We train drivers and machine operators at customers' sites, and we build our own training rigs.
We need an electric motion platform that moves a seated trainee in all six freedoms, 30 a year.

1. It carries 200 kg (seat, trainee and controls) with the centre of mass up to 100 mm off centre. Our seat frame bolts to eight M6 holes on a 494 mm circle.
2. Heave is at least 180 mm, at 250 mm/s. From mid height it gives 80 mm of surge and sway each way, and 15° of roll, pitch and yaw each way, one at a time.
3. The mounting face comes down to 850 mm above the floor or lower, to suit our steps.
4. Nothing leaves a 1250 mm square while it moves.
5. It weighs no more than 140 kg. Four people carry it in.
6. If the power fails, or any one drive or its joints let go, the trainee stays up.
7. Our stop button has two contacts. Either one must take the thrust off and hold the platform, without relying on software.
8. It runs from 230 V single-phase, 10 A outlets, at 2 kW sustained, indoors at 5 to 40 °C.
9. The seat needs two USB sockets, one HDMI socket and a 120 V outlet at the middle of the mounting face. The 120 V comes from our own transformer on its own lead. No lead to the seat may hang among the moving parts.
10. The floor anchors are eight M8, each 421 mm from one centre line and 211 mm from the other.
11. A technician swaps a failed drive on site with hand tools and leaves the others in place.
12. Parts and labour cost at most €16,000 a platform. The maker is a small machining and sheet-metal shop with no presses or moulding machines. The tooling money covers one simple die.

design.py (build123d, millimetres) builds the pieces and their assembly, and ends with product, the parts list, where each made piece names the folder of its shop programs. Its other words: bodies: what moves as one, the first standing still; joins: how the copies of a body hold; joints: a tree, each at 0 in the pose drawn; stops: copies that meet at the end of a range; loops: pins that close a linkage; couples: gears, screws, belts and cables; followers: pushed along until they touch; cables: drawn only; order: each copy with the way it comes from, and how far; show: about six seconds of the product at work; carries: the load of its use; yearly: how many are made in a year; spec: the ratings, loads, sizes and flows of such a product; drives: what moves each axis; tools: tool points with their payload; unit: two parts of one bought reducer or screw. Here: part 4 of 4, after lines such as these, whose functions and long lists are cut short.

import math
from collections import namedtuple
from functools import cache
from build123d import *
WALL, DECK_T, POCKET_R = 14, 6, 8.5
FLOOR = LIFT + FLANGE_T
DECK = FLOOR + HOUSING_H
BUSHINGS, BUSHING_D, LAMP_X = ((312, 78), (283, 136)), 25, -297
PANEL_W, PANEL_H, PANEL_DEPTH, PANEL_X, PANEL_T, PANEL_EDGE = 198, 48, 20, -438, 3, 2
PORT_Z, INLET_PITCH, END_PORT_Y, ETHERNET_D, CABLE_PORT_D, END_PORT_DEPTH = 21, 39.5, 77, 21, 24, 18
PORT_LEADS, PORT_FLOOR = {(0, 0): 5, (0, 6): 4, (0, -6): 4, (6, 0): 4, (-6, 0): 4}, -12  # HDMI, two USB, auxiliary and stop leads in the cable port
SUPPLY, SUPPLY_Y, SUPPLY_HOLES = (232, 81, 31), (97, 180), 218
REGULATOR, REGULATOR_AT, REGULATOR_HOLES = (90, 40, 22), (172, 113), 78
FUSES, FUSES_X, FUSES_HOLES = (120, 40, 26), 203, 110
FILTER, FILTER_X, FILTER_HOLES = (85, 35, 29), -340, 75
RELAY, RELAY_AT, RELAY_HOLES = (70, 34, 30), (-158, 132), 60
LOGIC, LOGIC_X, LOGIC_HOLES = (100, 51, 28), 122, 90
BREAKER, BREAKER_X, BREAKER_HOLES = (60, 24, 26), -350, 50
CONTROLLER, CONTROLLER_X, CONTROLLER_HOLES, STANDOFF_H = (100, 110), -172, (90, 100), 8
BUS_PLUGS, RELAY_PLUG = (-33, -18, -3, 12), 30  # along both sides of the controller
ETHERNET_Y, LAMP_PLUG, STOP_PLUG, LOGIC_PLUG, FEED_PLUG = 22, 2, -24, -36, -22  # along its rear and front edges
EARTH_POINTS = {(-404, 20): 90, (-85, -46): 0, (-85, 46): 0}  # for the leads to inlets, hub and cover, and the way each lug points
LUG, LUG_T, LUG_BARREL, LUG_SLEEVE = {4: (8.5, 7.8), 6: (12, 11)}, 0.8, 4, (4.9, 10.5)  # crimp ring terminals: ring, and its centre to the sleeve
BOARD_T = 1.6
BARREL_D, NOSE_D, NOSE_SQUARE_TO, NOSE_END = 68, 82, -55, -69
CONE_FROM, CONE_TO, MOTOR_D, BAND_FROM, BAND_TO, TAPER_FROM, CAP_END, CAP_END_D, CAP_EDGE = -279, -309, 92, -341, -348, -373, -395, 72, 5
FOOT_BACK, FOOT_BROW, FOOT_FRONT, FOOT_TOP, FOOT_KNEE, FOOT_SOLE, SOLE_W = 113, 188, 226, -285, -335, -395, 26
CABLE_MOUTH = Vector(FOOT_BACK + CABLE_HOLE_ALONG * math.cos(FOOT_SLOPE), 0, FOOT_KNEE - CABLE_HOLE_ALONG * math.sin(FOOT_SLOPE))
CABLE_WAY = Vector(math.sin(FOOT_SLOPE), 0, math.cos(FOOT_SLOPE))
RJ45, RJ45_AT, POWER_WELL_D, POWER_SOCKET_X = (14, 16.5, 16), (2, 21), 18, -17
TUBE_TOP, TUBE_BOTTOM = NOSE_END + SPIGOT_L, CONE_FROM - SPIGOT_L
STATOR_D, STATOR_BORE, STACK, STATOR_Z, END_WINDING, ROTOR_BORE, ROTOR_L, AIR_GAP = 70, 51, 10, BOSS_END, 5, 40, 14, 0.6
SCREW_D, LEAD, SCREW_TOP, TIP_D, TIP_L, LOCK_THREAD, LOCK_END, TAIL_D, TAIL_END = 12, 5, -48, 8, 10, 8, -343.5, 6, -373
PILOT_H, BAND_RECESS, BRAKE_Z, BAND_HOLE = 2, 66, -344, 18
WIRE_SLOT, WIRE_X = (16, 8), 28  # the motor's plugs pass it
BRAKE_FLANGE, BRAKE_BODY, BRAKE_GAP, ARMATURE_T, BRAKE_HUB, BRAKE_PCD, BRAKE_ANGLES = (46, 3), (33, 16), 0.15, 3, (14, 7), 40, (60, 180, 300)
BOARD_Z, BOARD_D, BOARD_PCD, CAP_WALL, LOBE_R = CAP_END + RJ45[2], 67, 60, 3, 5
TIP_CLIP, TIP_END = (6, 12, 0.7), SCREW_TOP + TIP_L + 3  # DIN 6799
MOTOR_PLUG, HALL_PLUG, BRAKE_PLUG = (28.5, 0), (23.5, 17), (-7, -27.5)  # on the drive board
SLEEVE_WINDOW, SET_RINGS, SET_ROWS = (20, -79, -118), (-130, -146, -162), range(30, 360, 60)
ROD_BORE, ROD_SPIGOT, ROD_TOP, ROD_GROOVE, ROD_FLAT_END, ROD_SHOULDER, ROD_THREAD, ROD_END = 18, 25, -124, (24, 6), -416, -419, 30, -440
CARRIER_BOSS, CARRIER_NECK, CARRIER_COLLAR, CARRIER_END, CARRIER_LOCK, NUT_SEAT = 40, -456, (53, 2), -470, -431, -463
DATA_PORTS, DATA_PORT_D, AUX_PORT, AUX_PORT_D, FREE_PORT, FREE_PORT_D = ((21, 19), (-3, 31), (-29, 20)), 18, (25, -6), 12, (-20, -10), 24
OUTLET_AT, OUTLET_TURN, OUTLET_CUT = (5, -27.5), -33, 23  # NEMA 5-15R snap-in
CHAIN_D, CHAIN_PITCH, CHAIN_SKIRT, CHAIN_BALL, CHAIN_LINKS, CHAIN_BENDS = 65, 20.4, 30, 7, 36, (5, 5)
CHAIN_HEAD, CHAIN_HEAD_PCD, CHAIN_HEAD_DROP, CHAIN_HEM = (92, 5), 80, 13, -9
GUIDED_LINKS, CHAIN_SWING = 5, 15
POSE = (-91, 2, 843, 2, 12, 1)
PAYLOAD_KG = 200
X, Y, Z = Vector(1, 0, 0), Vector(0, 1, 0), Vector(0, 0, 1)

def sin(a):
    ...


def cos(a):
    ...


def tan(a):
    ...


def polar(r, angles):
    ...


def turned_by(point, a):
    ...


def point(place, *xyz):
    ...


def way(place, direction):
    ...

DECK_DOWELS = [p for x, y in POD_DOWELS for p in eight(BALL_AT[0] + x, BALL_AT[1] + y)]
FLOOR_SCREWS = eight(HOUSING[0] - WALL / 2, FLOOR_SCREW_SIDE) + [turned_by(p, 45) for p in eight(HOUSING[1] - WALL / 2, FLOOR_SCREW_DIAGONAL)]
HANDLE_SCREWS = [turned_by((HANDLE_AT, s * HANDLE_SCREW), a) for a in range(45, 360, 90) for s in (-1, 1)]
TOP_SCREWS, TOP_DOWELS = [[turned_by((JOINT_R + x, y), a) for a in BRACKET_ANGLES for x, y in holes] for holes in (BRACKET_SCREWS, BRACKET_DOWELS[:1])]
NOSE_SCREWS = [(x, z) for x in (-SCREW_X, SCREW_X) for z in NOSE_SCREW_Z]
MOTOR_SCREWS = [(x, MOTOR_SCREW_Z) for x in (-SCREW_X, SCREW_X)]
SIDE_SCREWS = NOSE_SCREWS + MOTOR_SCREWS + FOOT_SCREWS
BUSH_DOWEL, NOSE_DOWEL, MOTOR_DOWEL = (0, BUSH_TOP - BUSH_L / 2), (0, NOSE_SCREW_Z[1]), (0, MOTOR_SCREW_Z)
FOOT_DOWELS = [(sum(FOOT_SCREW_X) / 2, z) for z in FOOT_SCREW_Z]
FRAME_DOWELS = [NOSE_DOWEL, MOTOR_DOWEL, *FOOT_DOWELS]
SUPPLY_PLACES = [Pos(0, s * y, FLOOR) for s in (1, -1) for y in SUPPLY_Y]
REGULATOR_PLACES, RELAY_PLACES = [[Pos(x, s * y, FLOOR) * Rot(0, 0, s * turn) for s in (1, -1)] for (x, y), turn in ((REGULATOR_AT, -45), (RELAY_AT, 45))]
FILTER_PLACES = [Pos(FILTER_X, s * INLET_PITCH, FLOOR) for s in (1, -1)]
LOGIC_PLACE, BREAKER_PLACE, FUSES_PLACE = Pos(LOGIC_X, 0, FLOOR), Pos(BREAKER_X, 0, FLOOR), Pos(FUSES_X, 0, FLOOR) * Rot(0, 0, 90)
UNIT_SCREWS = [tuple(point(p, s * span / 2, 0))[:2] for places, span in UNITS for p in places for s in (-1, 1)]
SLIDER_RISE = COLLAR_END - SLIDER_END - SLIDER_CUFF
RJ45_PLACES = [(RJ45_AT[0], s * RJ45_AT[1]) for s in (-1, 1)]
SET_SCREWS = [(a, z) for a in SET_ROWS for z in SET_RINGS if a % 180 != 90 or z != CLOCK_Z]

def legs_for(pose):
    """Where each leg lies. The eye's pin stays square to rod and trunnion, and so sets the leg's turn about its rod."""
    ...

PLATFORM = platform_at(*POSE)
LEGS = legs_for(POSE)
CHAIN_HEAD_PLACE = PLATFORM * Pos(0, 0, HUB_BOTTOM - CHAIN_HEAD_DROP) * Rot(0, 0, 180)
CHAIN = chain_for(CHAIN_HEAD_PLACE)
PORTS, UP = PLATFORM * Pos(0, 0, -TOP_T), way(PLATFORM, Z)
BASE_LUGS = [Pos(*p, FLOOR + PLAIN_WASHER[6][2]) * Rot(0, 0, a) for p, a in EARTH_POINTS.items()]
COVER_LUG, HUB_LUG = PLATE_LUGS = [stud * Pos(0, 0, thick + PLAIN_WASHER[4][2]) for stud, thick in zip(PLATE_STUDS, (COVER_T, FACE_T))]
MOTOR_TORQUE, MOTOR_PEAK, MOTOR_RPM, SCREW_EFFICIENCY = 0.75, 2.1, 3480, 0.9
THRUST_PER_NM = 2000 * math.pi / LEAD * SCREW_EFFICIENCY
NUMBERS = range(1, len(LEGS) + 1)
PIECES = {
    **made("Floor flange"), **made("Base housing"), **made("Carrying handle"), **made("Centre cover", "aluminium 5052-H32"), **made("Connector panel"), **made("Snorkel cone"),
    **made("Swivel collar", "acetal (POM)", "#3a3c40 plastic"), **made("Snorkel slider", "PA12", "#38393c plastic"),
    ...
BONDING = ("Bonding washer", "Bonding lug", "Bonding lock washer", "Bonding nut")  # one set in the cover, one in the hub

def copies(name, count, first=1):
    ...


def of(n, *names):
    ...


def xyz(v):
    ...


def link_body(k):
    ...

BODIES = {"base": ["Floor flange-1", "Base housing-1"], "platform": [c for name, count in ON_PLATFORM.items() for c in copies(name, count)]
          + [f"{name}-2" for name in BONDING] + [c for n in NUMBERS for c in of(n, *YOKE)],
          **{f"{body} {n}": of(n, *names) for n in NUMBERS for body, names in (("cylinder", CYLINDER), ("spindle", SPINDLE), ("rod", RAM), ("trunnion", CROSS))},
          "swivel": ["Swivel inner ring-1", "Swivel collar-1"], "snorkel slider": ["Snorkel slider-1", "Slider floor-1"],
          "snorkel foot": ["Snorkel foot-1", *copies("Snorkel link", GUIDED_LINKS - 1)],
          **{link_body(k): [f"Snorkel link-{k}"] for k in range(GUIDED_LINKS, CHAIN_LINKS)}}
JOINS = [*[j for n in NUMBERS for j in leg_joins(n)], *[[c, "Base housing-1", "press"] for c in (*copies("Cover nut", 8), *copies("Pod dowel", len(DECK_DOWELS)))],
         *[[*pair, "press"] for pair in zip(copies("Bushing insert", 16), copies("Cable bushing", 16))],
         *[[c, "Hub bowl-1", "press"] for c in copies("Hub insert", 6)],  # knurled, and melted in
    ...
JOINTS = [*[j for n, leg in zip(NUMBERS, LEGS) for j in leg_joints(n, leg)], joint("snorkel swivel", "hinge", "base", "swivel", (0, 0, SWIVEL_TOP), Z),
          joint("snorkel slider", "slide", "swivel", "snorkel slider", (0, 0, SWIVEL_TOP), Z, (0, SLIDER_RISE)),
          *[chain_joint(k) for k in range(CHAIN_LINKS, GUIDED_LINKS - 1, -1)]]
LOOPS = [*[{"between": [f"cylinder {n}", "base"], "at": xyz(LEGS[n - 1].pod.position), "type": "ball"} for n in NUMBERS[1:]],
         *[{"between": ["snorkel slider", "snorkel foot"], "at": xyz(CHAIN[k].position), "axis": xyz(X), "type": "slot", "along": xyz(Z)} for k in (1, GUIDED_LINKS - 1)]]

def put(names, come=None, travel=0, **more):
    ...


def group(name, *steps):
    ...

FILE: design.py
def leg_steps(n, leg):
    """One leg on the bench: ram, motor end, tube, frame, top joint; then onto its ball stud."""
    u, v, w, pin, ears, journal = (*[way(leg.body, a) for a in (X, Y, Z)], way(leg.eye, X), way(leg.bracket, Y), way(leg.trunnion, Y))
    rod_top, per_cheek, by_actuator = leg.reach + ROD_TOP, len(SIDE_SCREWS), len(NOSE_SCREWS + MOTOR_SCREWS)
    side = of(n, "Side screw")

    def fit(name, come=None, travel=0):
        return put(of(n, name), come, travel)

    def from_both_sides(axis, travel, *names):
        return [put([of(n, name)[k] for name in names], axis * s, travel) for k, s in enumerate((-1, 1))]

    def dowels(*holes):
        return [put([of(n, "Frame dowel")[k * len(FRAME_DOWELS) + FRAME_DOWELS.index(hole)] for hole in holes], v * s, 15) for k, s in enumerate((-1, 1))]

    def key(name):
        return put(of(n, name), path=[xyz(u * 3), xyz(w * -55)])

    return [
        group(f"screw {n}", put(of(n, "Ball screw", "Ball nut")), fit("Tip bush", w, 15), fit("Tip clip", -u, 12)),
        group(f"ram {n}", fit("Nut carrier"), fit("Guide ring", -w, 25), fit("Rod", w, 20), fit("Carrier lock screw", u, 15),
              put(f"@screw {n}", -w, TIP_END - NUT_SEAT - leg.reach + 10), fit("Nut screw", -w, 25)),
        group(f"motor {n}", fit("Rotor hub"), put(of(n, "Rotor", "Stator"), w, 25)),  # the stator is bonded into its housing first, and the rotor follows in a plastic shim
        group(f"band {n}", fit("Brake plate"), fit("Lead bush", w, 12)),
        group(f"board {n}", fit("Drive board"), put(of(n, "Bus socket", "Power socket"), -w, 10)),
        group(f"cap {n}", fit("End cap"), put(f"@board {n}", w, 55), fit("Board screw", w, 45)),
        group(f"nose {n}", fit("Nose"), fit("Wiper", -w, 70), fit("Nose bush", -w, 70), *from_both_sides(v, 20, "Bush dowel"), *dowels(NOSE_DOWEL), fit("Nose bumper", -w, 25)),
        group(f"foot {n}", fit("Foot"), *dowels(*FOOT_DOWELS), fit("Cable keeper", w, 10), fit("Keeper screw", w, 15)),
        group(f"eye {n}", fit("Rod eye"), *from_both_sides(pin, 20, "Eye bush"), fit("Eye dowel", -w, 12), fit("Rod sleeve", -w, 15), fit("Eye screw", -w, 160)),
        group(f"joint {n}", fit("Trunnion"), put(f"@eye {n}", -way(leg.trunnion, Z), 60), fit("Cross pin", pin, 55), *from_both_sides(pin, 12, "Pin cap"), *from_both_sides(pin, 20, "Pin screw"),
              fit("Bracket", way(leg.bracket, Z), 60), fit("Bracket dowel", UP, 15), *from_both_sides(journal, 35, "Journal"), *from_both_sides(journal, 22, "Ear inner ring", "Ear outer ring"),
              *from_both_sides(ears, 12, "Ear circlip"), *from_both_sides(journal, 12, "Bearing cap"), *from_both_sides(journal, 25, "Bearing cap screw")),
        group(f"leg {n}", fit("Motor housing"), *dowels(MOTOR_DOWEL), *[put([of(n, "Thrust inner ring")[k], of(n, "Thrust outer ring")[k]], w, 45) for k in (0, 1)],
              fit("Bearing retainer", w, 30), fit("Retainer screw", w, 35), fit("Bumper", w, 25), put(f"@ram {n}", w, 100), fit("Bearing spacer", -w, 60), key("Hub key"),
              put(f"@motor {n}", -w, 65), fit("Lock nut", -w, 45), put(f"@band {n}", -w, 40), key("Brake key"), put(of(n, "Brake body", "Brake armature"), -w, 35),
              fit("Brake screw", -w, 40), fit("Brake set screw", -u, 10), fit("Encoder magnet", -w, 10), put(f"@cap {n}", -w, 35), fit("Tie screw", -w, 65),
              fit("Barrel", w, rod_top - TUBE_BOTTOM + 5), put(f"@nose {n}", w, rod_top - NOSE_END + 5),
              fit("Right side plate", -v, 20), put(side[:by_actuator], -v, 20), put(f"@foot {n}", v, 20), put(side[by_actuator:per_cheek], -v, 20),
              fit("Left side plate", v, 20), put(side[per_cheek:], v, 20), put(f"@joint {n}", w, 65), fit("Clock pin", v, 40),
              *[put([c for c, (row, _) in zip(of(n, "Sleeve screw"), SET_SCREWS) if row == a], u * cos(a) + v * sin(a), 10) for a in SET_ROWS]),
        put(f"@leg {n}", w, 35), put(of(n, "Stud nut"), path=[xyz(w * 12), xyz(v * 45)])]


def pod_steps(n, leg):
    up, stud = way(leg.pod, Z), way(leg.body, Z)
    return [group(f"pod {n}", put(of(n, "Pod")), put(of(n, "Pod screw"), Z, 90), put(of(n, "Upper race"), -up, 85),
                  put(of(n, "Ball stud"), -up, 155, turn={"at": xyz(leg.pod.position), "axis": xyz(stud.cross(up).normalized()), "angle": round(stud.get_angle(up), 3)}),
                  put(of(n, "Race shim"), -up, 80), put(of(n, "Lower race"), -up, 75)),
            put(f"@pod {n}", Z, 20)]


ORDER = [
    group("cone", put("Snorkel cone-1"), put(["Swivel outer ring-1", "Swivel inner ring-1"], Z, 15), put("Swivel collar-1", Z, 15), put("Snorkel slider-1", Z, 85),
          put("Snorkel foot-1", -Z, 80), put("Slider floor-1", -Z, 10), put("Snorkel link-1", Z, 30)),
    group("cover", put("Centre cover-1"), put("Bonding stud-1", Z, 15), *[put(f"{name}-1", -Z, 15) for name in BONDING], put("@cone", Z, 35), put(copies("Cone screw", 4), -Z, 20)),
    group("deck", put("Base housing-1"), put(copies("Cover nut", 8), -Z, 35), put(copies("Pod dowel", len(DECK_DOWELS)), Z, 15), put(copies("Cable bushing", 16), Z, 12), put(copies("Earth stud", 8), Z, 15),
          put(copies("Earth stud nut", 8), -Z, 35), put("Status lamp-1", -Z, 45)),
    group("panel", put("Connector panel-1"), put([*copies("Mains inlet", 3), "Ethernet socket-1", "Auxiliary inlet-1"], -X, 35)),
    put("Floor flange-1"),
    put([*copies("Drive supply", 4), *copies("Shunt regulator", 2), *copies("Mains filter", 2), *copies("Stop contactor", 2), "Fuse block-1", "Logic supply-1", "Accessory breaker-1", *copies("Standoff", 4)], Z, 15),
    *[put(copies(name, len(EARTH_POINTS)), Z, 15) for name in ("Earth washer", "Earth lug", "Earth lock washer", "Earth screw")],
    put(copies("Unit screw", len(UNIT_SCREWS)), Z, 40), put("Controller board-1", Z, 15), put(copies("Controller screw", 4), Z, 15),
    put("@panel", Z, 15), put(copies("Panel screw", 3), -Z, 15), put("@deck", Z, 55), put(copies("Floor screw", len(FLOOR_SCREWS)), -Z, 25), put(copies("Shock absorber", 8), -Z, 50),
    put(copies("Bushing insert", 16), Z, 25), put("@cover", Z, 35), put(copies("Cover screw", 8), Z, 15),  # the legs' leads go down the bushings and are plugged in before the cover goes on
    put(copies("Carrying handle", 4), Z, 15), put(copies("Handle screw", len(HANDLE_SCREWS)), Z, 30),
    *[step for n, leg in zip(NUMBERS, LEGS) for step in pod_steps(n, leg)],
    *[step for n, leg in sorted(zip(NUMBERS, LEGS), key=lambda pair: pair[1].hand) for step in leg_steps(n, leg)],  # each leg is propped until the top is on
    group("ports", put("Port plate-1"), put([*copies("USB socket", 2), "HDMI socket-1", "Auxiliary socket-1", "Accessory outlet-1"], UP, 30)),
    group("bowl", put("Hub bowl-1"), put(copies("Hub insert", 6), UP, 10), put("Snorkel head-1", -UP, 10), put(copies("Snorkel screw", 4), UP, 75)),
    group("top", put("Top plate-1"), put("Top bonding stud-1", -UP, 15), put("@ports", -UP, 25), *[put(f"{name}-2", -UP, 15) for name in BONDING],
          put("@bowl", -UP, 30), put(copies("Hub screw", 6), UP, 20)),
    put("@top", UP, 80), put(copies("Top screw", len(TOP_SCREWS)), UP, 20),
    *[put(link, in_place="threaded") for link in copies("Snorkel link", CHAIN_LINKS - 2, 2)]]  # the links snap together ball by ball, and the cables are pressed in

NEUTRAL = 865  # the top's height at mid stroke
SHOW_POSES = [(-90, 0, 900, 0, 0, 0), (0, 0, 960, 0, 0, 0), (0, 0, 850, 0, 0, 0), (0, 40, NEUTRAL, -13, 0, 0), (0, -40, NEUTRAL, 13, 0, 0), (40, 0, NEUTRAL, 0, -12, 0), (0, 0, NEUTRAL, 0, 0, 20),
              (-90, 0, NEUTRAL, 0, 0, 0), POSE]
LEADING_LEGS = (1, 2, 3, 5, 6, 8)  # all eight are driven, but six lengths fix the pose and the other two follow from it


def move_to(pose):
    legs = legs_for(pose)
    return {"move": {f"leg {n}": round(legs[n - 1].reach - LEGS[n - 1].reach, 2) for n in LEADING_LEGS}, "seconds": 0.8}


def cable(d, finish, *runs):
    """A cable along corners, given in runs of (body, frame, points); each corner is rounded as widely as its neighbours allow, or to the diameters that follow its point."""
    marks = [(body, point(frame, *p[:3])) for body, frame, points in runs for p in points]
    widest = [d * (*p, 12)[3] for *_, points in runs for p in points]
    spans = [b[1] - a[1] for a, b in zip(marks, marks[1:])]
    halves = [0, *[tan(a.get_angle(b) / 2) for a, b in zip(spans, spans[1:])], 0]
    radii = [span.length / max(a + b, 0.01) for span, a, b in zip(spans, halves, halves[1:])]
    through = [(*marks[0], spans[0])]
    for k, (body, corner) in enumerate(marks[1:-1], 1):
        cut, before, after = min(radii[k - 1], radii[k], widest[k]) * halves[k], spans[k - 1].normalized(), spans[k].normalized()
        bend = [(corner - before * cut, before), (corner + after * cut, after)]
        if halves[k] > 0.3:
            bend.insert(1, (corner + (after - before).normalized() * cut * tan(before.get_angle(after) / 4), before + after))
        for place, heading in bend:
            if min((place - through[-1][1]).length, (place - marks[-1][1]).length) > 2:
                through.append((body, place, heading))
    return {"d": d, "finish": finish, "through": [[body, xyz(p), xyz(h.normalized())] for body, p, h in (*through, (*marks[-1], spans[-1]))]}


# cable ways
WORLD, LOW, MID, OVER, HIGH = Location(), FLOOR + 3.5, FLOOR + 11, FLOOR + 13, FLOOR + 26  # heights in the base
PLUG_Z, INLET_Z, INLET_BACK = FLOOR + STANDOFF_H + 7, FLOOR + PORT_Z, PANEL_X + 24
RING, POWER_STEP, BUS_STEP, BUS_LANE, FUSE_WAYS = 260, 7, 6, 72, (6, 17, 28, 39)  # the legs' leads run round the supplies, the power leads under the bus leads
BOARD_SIDE, BOARD_REAR, BOARD_FRONT = CONTROLLER[1] / 2 - 3, CONTROLLER_X - CONTROLLER[0] / 2 + 3, CONTROLLER_X + CONTROLLER[0] / 2 - 3
PORT_LANE, COIL_START, COIL_LEAST, CHAMBER_R = 65, 235, 240, 18  # past the filters; the snorkel's leads take their slack in a coil of so many degrees
LOOP_Z, FOOT_LANE, LANE_Z, TIGHT = CAP_END - 36, 3.5, FOOT_TOP - 4, 3.2
BOW = 22  # the slack between foot and deck, for the ball's swing
MAINS, POWER, SIGNAL, EARTH = "#6a4a30 plastic", "#b03020 plastic", "#707378 plastic", "#80b030 plastic"
PORT_BACK, (HDMI_LEAD, *USB_LEADS, AUX_LEAD, STOP_LEAD) = PANEL_X + END_PORT_DEPTH, PORT_LEADS


def in_base(*points):
    return "base", WORLD, points


def terminal(place, size, end, out=0, across=0, z=MID):
    return tuple(point(place, end * (size[0] / 2 - 11 + out), across, z - FLOOR))


def lug_mouth(place, d, out=0):
    return tuple(point(place, LUG[d][1] + LUG_SLEEVE[1] + out, 0, LUG_BARREL / 2))


def in_foot(z, y):
    return tuple(CABLE_MOUTH + CABLE_WAY * (z - CABLE_MOUTH.Z) / CABLE_WAY.Z + Y * y)


def leg_cables(n, leg):
    """Power and bus from the end cap through the foot, where they are tied to the keeper, to the deck; motor, Hall and brake leads inside the cap."""
    body, hand, board, winding = f"cylinder {n}", leg.hand, BOARD_Z + BOARD_T, STATOR_Z - STACK - END_WINDING - 1.2

    def down_the_leg(x, y, lane):
        if hand > 0:
            frame = [in_foot(LOOP_Z, lane), (*in_foot(FOOT_TOP - 14, lane), TIGHT), (FOOT_FRONT + 2 * BOW, lane, FOOT_TOP - 14), (FOOT_FRONT + 3 * BOW, lane, FOOT_KNEE - BOW)]
        else:
            frame = [(66, lane, LOOP_Z), (66, lane, LANE_Z), (*in_foot(LANE_Z, lane), TIGHT), in_foot(FOOT_SOLE - 2 * BOW, lane)]
        return body, leg.body, [(x, y, CAP_END + 5), (x, y, LOOP_Z), *frame]

    def service_loop(start, r, angles, z, plug):
        """Round the brake, so that the end cap comes off far enough to reach the plugs."""
        return body, leg.body, [start, *[(*start[:2], z)] * (start[2] != z), *[(*p, z) for p in polar(r, angles)], (*plug, z), (*plug, board)]

    def through_deck(x, y, z):
        return "base", leg.base, [(x, hand * y, DECK + 50, 6), (x, hand * y, z, TIGHT)]

    def round_the_supplies(bushing, r, z, last):
        first = round(abs(point(leg.base, bushing[0], hand * bushing[1]).get_signed_angle(X)))
        step = 12 if last > first else -12
        return [(*turned_by((r, 0), half * a), z) for a in range(first + step, last, step)]

    half, rank = 1 if n > 4 else -1, min(n - 1, len(LEGS) - n)  # rank 0 is the rearmost leg of its side
    power_r, bus_r, fuse_y = RING + rank * POWER_STEP, RING + (3 - rank) * BUS_STEP, half * FUSE_WAYS[3 - rank]
    lane_y, plug_x = half * (BUS_LANE + rank * BUS_STEP), CONTROLLER_X + BUS_PLUGS[rank]
    to_fuse = [*round_the_supplies(BUSHINGS[1], power_r, LOW, 18), (power_r, fuse_y, LOW + 3), (FUSES_X + FUSES[1] / 2, fuse_y, MID)]
    to_plug = [*round_the_supplies(BUSHINGS[0], bus_r, OVER, 152), (10 - bus_r, lane_y, OVER), (plug_x, lane_y, OVER), (plug_x, half * BOARD_SIDE, OVER)]
    return [cable(6, "black rubber", down_the_leg(POWER_SOCKET_X, 0, -FOOT_LANE), through_deck(*BUSHINGS[1], LOW), in_base(*to_fuse)),
            cable(5, "black rubber", down_the_leg(*RJ45_PLACES[1], FOOT_LANE), through_deck(*BUSHINGS[0], OVER), in_base(*to_plug)),
            cable(4, POWER, service_loop((WIRE_X - 1.2, 0, winding), WIRE_X - 1.2, range(-45, -316, -45), BRAKE_Z - 9, MOTOR_PLUG)),
            cable(2, SIGNAL, service_loop((WIRE_X + 2.1, 0, winding), WIRE_X + 3.5, range(-30, -301, -30), BRAKE_Z - 12, HALL_PLUG)),
            cable(2, "#3050b0 plastic", service_loop((*turned_by((BRAKE_BODY[0] / 2, 0), 80), BRAKE_Z - 14), 23, range(90, 226, 45), BRAKE_Z - 14, BRAKE_PLUG))]


def from_cable_port(lead):
    """Through the entry, whose outer tails end in their own plugs, and on past the filter."""
    y, z = -lead[0], INLET_Z + lead[1]
    return (PANEL_X - PORT_FLOOR, y - END_PORT_Y, z), (-395, y - END_PORT_Y, z), (-365, y - PORT_LANE, z), (-290, y - PORT_LANE, z)


def base_cables():
    out = []
    for s, mains, relay, regulator, inner, outer in zip((1, -1), FILTER_PLACES, RELAY_PLACES, REGULATOR_PLACES, SUPPLY_PLACES[::2], SUPPLY_PLACES[1::2]):
        to_outer, from_outer, to_fuses = terminal(relay, RELAY, 1, 20), terminal(regulator, REGULATOR, -1, 30), terminal(regulator, REGULATOR, 1, 18)
        out += [cable(6, MAINS, in_base((INLET_BACK, s * INLET_PITCH, INLET_Z - 2), terminal(mains, FILTER, -1))),
                cable(6, MAINS, in_base(terminal(mains, FILTER, 1, 0, s * 6), terminal(mains, FILTER, 1, 45, s * 6, LOW), terminal(relay, RELAY, -1, 45, s * 6, LOW), terminal(relay, RELAY, -1, 0, s * 6))),
                cable(4, MAINS, in_base(terminal(relay, RELAY, 1), to_outer, (terminal(outer, SUPPLY, -1)[0], *to_outer[1:]))),
                cable(4, MAINS, in_base(*[terminal(supply, SUPPLY, -1, out, s * across) for supply, out, across in ((outer, 0, -25), (outer, 15, -25), (inner, 15, 18), (inner, 0, 18))])),
                cable(4, SIGNAL, in_base((CONTROLLER_X + RELAY_PLUG, s * BOARD_SIDE, PLUG_Z), (CONTROLLER_X + RELAY_PLUG, s * BUS_LANE, PLUG_Z),
                                         *[tuple(point(relay, 0, -s * (RELAY[1] / 2 + out), PLUG_Z - FLOOR)) for out in (20, 0)])),
                cable(5, POWER, in_base((terminal(outer, SUPPLY, 1)[0], *from_outer[1:]), from_outer, terminal(regulator, REGULATOR, -1))),
                cable(5, POWER, in_base(terminal(regulator, REGULATOR, 1), to_fuses, (to_fuses[0], terminal(FUSES_PLACE, FUSES, s)[1], MID))),
                cable(5, POWER, in_base(terminal(inner, SUPPLY, 1, 0, -s * 18), terminal(inner, SUPPLY, 1, 30, -s * 18), *[(FUSES_X - FUSES[1] / 2 - out, s * 40, MID) for out in (24, 0)]))]
    return [*out,
            cable(4, MAINS, in_base(terminal(FILTER_PLACES[0], FILTER, 1, 0, -6), terminal(FILTER_PLACES[0], FILTER, 1, 30, -6), (-250, 48, MID), (-225, 48, HIGH), (30, 48, HIGH),
                                    terminal(LOGIC_PLACE, LOGIC, -1, 24, 10), terminal(LOGIC_PLACE, LOGIC, -1, 0, 10))),
            cable(4, POWER, in_base(terminal(LOGIC_PLACE, LOGIC, -1, 0, -10), terminal(LOGIC_PLACE, LOGIC, -1, 20, -10), (40, -53, PLUG_Z), (-85, -53, PLUG_Z), (-105, LOGIC_PLUG, PLUG_Z), (BOARD_FRONT, LOGIC_PLUG, PLUG_Z))),
            cable(4, POWER, in_base((FUSES_X - FUSES[1] / 2, -32, MID), (120, -32, MID), (60, -48, PLUG_Z + 5), (-75, -48, PLUG_Z + 5), (-105, FEED_PLUG, PLUG_Z), (BOARD_FRONT, FEED_PLUG, PLUG_Z))),
            cable(5, "#3050b0 plastic", in_base((PORT_BACK, END_PORT_Y, INLET_Z), (-395, END_PORT_Y, INLET_Z), (-365, PORT_LANE, INLET_Z), (-290, PORT_LANE, INLET_Z), (-255, ETHERNET_Y, INLET_Z), (BOARD_REAR, ETHERNET_Y, PLUG_Z + 2))),
            cable(4, "#e0c030 plastic", in_base(*from_cable_port(STOP_LEAD), (-275, STOP_PLUG, PLUG_Z), (BOARD_REAR, STOP_PLUG, PLUG_Z))),
            *[cable(1.2, finish, in_base((LAMP_X + x, 0, DECK - DECK_T - 4), (LAMP_X + x, 0, PLUG_Z + 3), (-250, LAMP_PLUG - x, PLUG_Z - 3), (BOARD_REAR, LAMP_PLUG - x, PLUG_Z - 3))) for x, finish in ((-1.25, POWER), (1.25, "black plastic"))],
            cable(6, MAINS, in_base((INLET_BACK, 0, INLET_Z - 2), terminal(BREAKER_PLACE, BREAKER, -1))),
            cable(2.5, EARTH, in_base(lug_mouth(BASE_LUGS[2], 6), lug_mouth(BASE_LUGS[2], 6, 16), (-42, 25, PLUG_Z), (-46, -20, HIGH), (-10, -45, HIGH), (40, -45, HIGH), lug_mouth(COVER_LUG, 4, 18), lug_mouth(COVER_LUG, 4))),
            cable(2.5, EARTH, in_base(lug_mouth(BASE_LUGS[0], 6), lug_mouth(BASE_LUGS[0], 6, 18), (BASE_LUGS[0].position.X, INLET_PITCH + 18, INLET_Z + 4), (INLET_BACK + 10, INLET_PITCH, INLET_Z + 4), (INLET_BACK, INLET_PITCH, INLET_Z + 4))),
            *[cable(2.5, EARTH, in_base(*[(INLET_BACK + x, y, INLET_Z + 4) for x, y in ((0, 0), (16, 0), (16, s * INLET_PITCH), (0, s * INLET_PITCH))])) for s in (-1, 1)]]


def behind(socket, depth):
    return [tuple(point(PORTS, *socket, -depth - out)) for out in (14, 0)]


def over_the_controller(y):
    return (-250, y, HIGH), (-105, y, HIGH)


def up_the_snorkel(d, finish, hub_end, bearing, coil_r, *on_the_flange):
    """Coiled under the slider, which gives the slack for the foot's rise, and up one chamber of the chain to the hub."""
    inside, sweep = turned_by((CHAMBER_R, 0), bearing + 180), (bearing - COIL_START - COIL_LEAST) % 360 + COIL_LEAST - 80
    steps = round(sweep / 45)
    coil = [(*turned_by((coil_r, 0), COIL_START + sweep * k / steps), LOW) for k in range(steps + 1)]
    links = [(link_body(k), CHAIN[k], [(*inside, 0)]) for k in range(GUIDED_LINKS - 1, CHAIN_LINKS) if k % 3 == 1 or k > CHAIN_LINKS - sum(CHAIN_BENDS) - 3]
    return cable(d, finish, in_base(*on_the_flange, *coil, (*turned_by((CHAMBER_R, 0), bearing), LOW, TIGHT)), *links,
                 ("platform", CHAIN_HEAD_PLACE, [(*inside, 0), (*inside, CHAIN_HEAD_DROP)]), ("platform", WORLD, hub_end))


# Rails and who is on them:
#   mains, 90 to 264 V, 10 A at each drive inlet: filter with breaker, stop contactor, two drive supplies; the first filter also feeds the logic supply; under 120 V the controller limits the power
#   48 V, one bus: four supplies share 42 A, and 63 A for 5 s; two shunt regulators take the braking power. All eight legs at rated thrust and full speed draw 52 A, and a stroke lasts 0.7 s;
#     the controller keeps the sum under 60 A. Each leg: 20 A fuse in the block, black 6 mm cable, M12 inlet (two 16 A pins a pole), 20 A fuse on the drive board
#   24 V, 1.1 A from the logic supply: controller board, the drives' logic, and the contactors' coils (0.15 A each), each through its own contact of the external stop button, yellow cable
#   safe A and safe B, 48 V, 3 A fuses in the block: each through the auxiliary contact of one contactor, grey lead, and along the bus cables to all eight drives. A feeds the brake and enables the
#     gate drivers; B feeds the gate drivers and the brake switch. Either one alone takes the torque off all legs and shuts all brakes, whatever the firmware does. The mirror contacts are read back
#   each motor, 6.8 A and 19 A for a second: the three-phase bridge of its drive board, MR30 plug (15 A, 30 A peak), red lead; Hall sensors and thermistor: grey lead
#   each screw's magnet: an angle chip over the board, and under it a turn counter that counts 46 turns without power; the stroke is 40.6
#   each brake, 24 V 0.25 A: chopped from safe A by the drive board's brake switch, blue lead; it holds 1880 N on the rod
#   each drive: CAN, 24 V, safe A and safe B from the controller board, black 5 mm cable, RJ45; the host: Ethernet, blue cable; the lamp: a controller output
#   accessory mains, 100 to 125 V only: from the middle inlet through the 6 A ground-fault breaker, which stays open on a higher voltage, up the snorkel to the outlet
#   USB, HDMI and auxiliary leads: in one length from their own plugs outside, through the cable port and up the snorkel to the hub
#   earth: from inlet to inlet and to the flange; from two more screws in the flange to the stud in the cover and, up the snorkel, to the stud that bonds top plate and port plate; the paint is masked under each
CABLES = [*[c for n, leg in zip(NUMBERS, LEGS) for c in leg_cables(n, leg)], *base_cables(),
          up_the_snorkel(6, MAINS, behind(OUTLET_AT, 20), 280, 52, terminal(BREAKER_PLACE, BREAKER, 1), terminal(BREAKER_PLACE, BREAKER, 1, 24), (-285, -10, MID), *over_the_controller(-10)),
          up_the_snorkel(4, SIGNAL, behind(AUX_PORT, 14), 325, 47, *from_cable_port(AUX_LEAD), *over_the_controller(-35)),
          *[up_the_snorkel(4, SIGNAL, behind(port, 22), bearing, coil_r, *from_cable_port(lead), *over_the_controller(y))
            for port, lead, bearing, coil_r, y in zip(DATA_PORTS, USB_LEADS, (42, 85), (43, 39), (-18, -30))],
          up_the_snorkel(5, "black rubber", behind(DATA_PORTS[2], 22), 155, 43, *from_cable_port(HDMI_LEAD), *over_the_controller(-24)),
          up_the_snorkel(2.5, EARTH, [lug_mouth(HUB_LUG, 4, 18), lug_mouth(HUB_LUG, 4)], 205, 54, lug_mouth(BASE_LUGS[1], 6), lug_mouth(BASE_LUGS[1], 6, 14))]

product = {
    "name": "Eight-leg electric motion platform",
    "yearly": 30,
    "pieces": PIECES,
    "bodies": BODIES,
    "joins": JOINS,
    "joints": JOINTS,
    "loops": LOOPS,
    "couples": [{"follows": f"motor {n}", "drive": f"leg {n}", "ratio": -360 / LEAD, "between": of(n, "Ball screw", "Ball nut"), "unit": True} for n in NUMBERS],
    "followers": [{"joint": "snorkel slider", "between": ["Snorkel slider-1", "Snorkel foot-1"], "toward": -1}],
    "stops": [{"joint": "snorkel slider", "at": end, "between": [piece, "Swivel collar-1"]} for end, piece in ((0, "Snorkel slider-1"), (SLIDER_RISE, "Slider floor-1"))],
    "drives": [{"joint": f"leg {n}", "by": of(n, "Stator", "Rotor"), "rated": round(MOTOR_TORQUE * THRUST_PER_NM), "peak": round(MOTOR_PEAK * THRUST_PER_NM), "speed": MOTOR_RPM * LEAD / 60, "brake": True} for n in NUMBERS],
    "tools": [{"on": "Top plate-1", "at": xyz(PLATFORM.position), "payload_kg": PAYLOAD_KG}],
    "carries": [{"on": ["Top plate-1"], "newtons": round(PAYLOAD_KG * 9.81)}],
    "cables": CABLES,
    "order": ORDER,
    "show": [move_to(pose) for pose in SHOW_POSES],
    "spec": {"grams": 124000, "volts": 230, "watts": 2000},
}
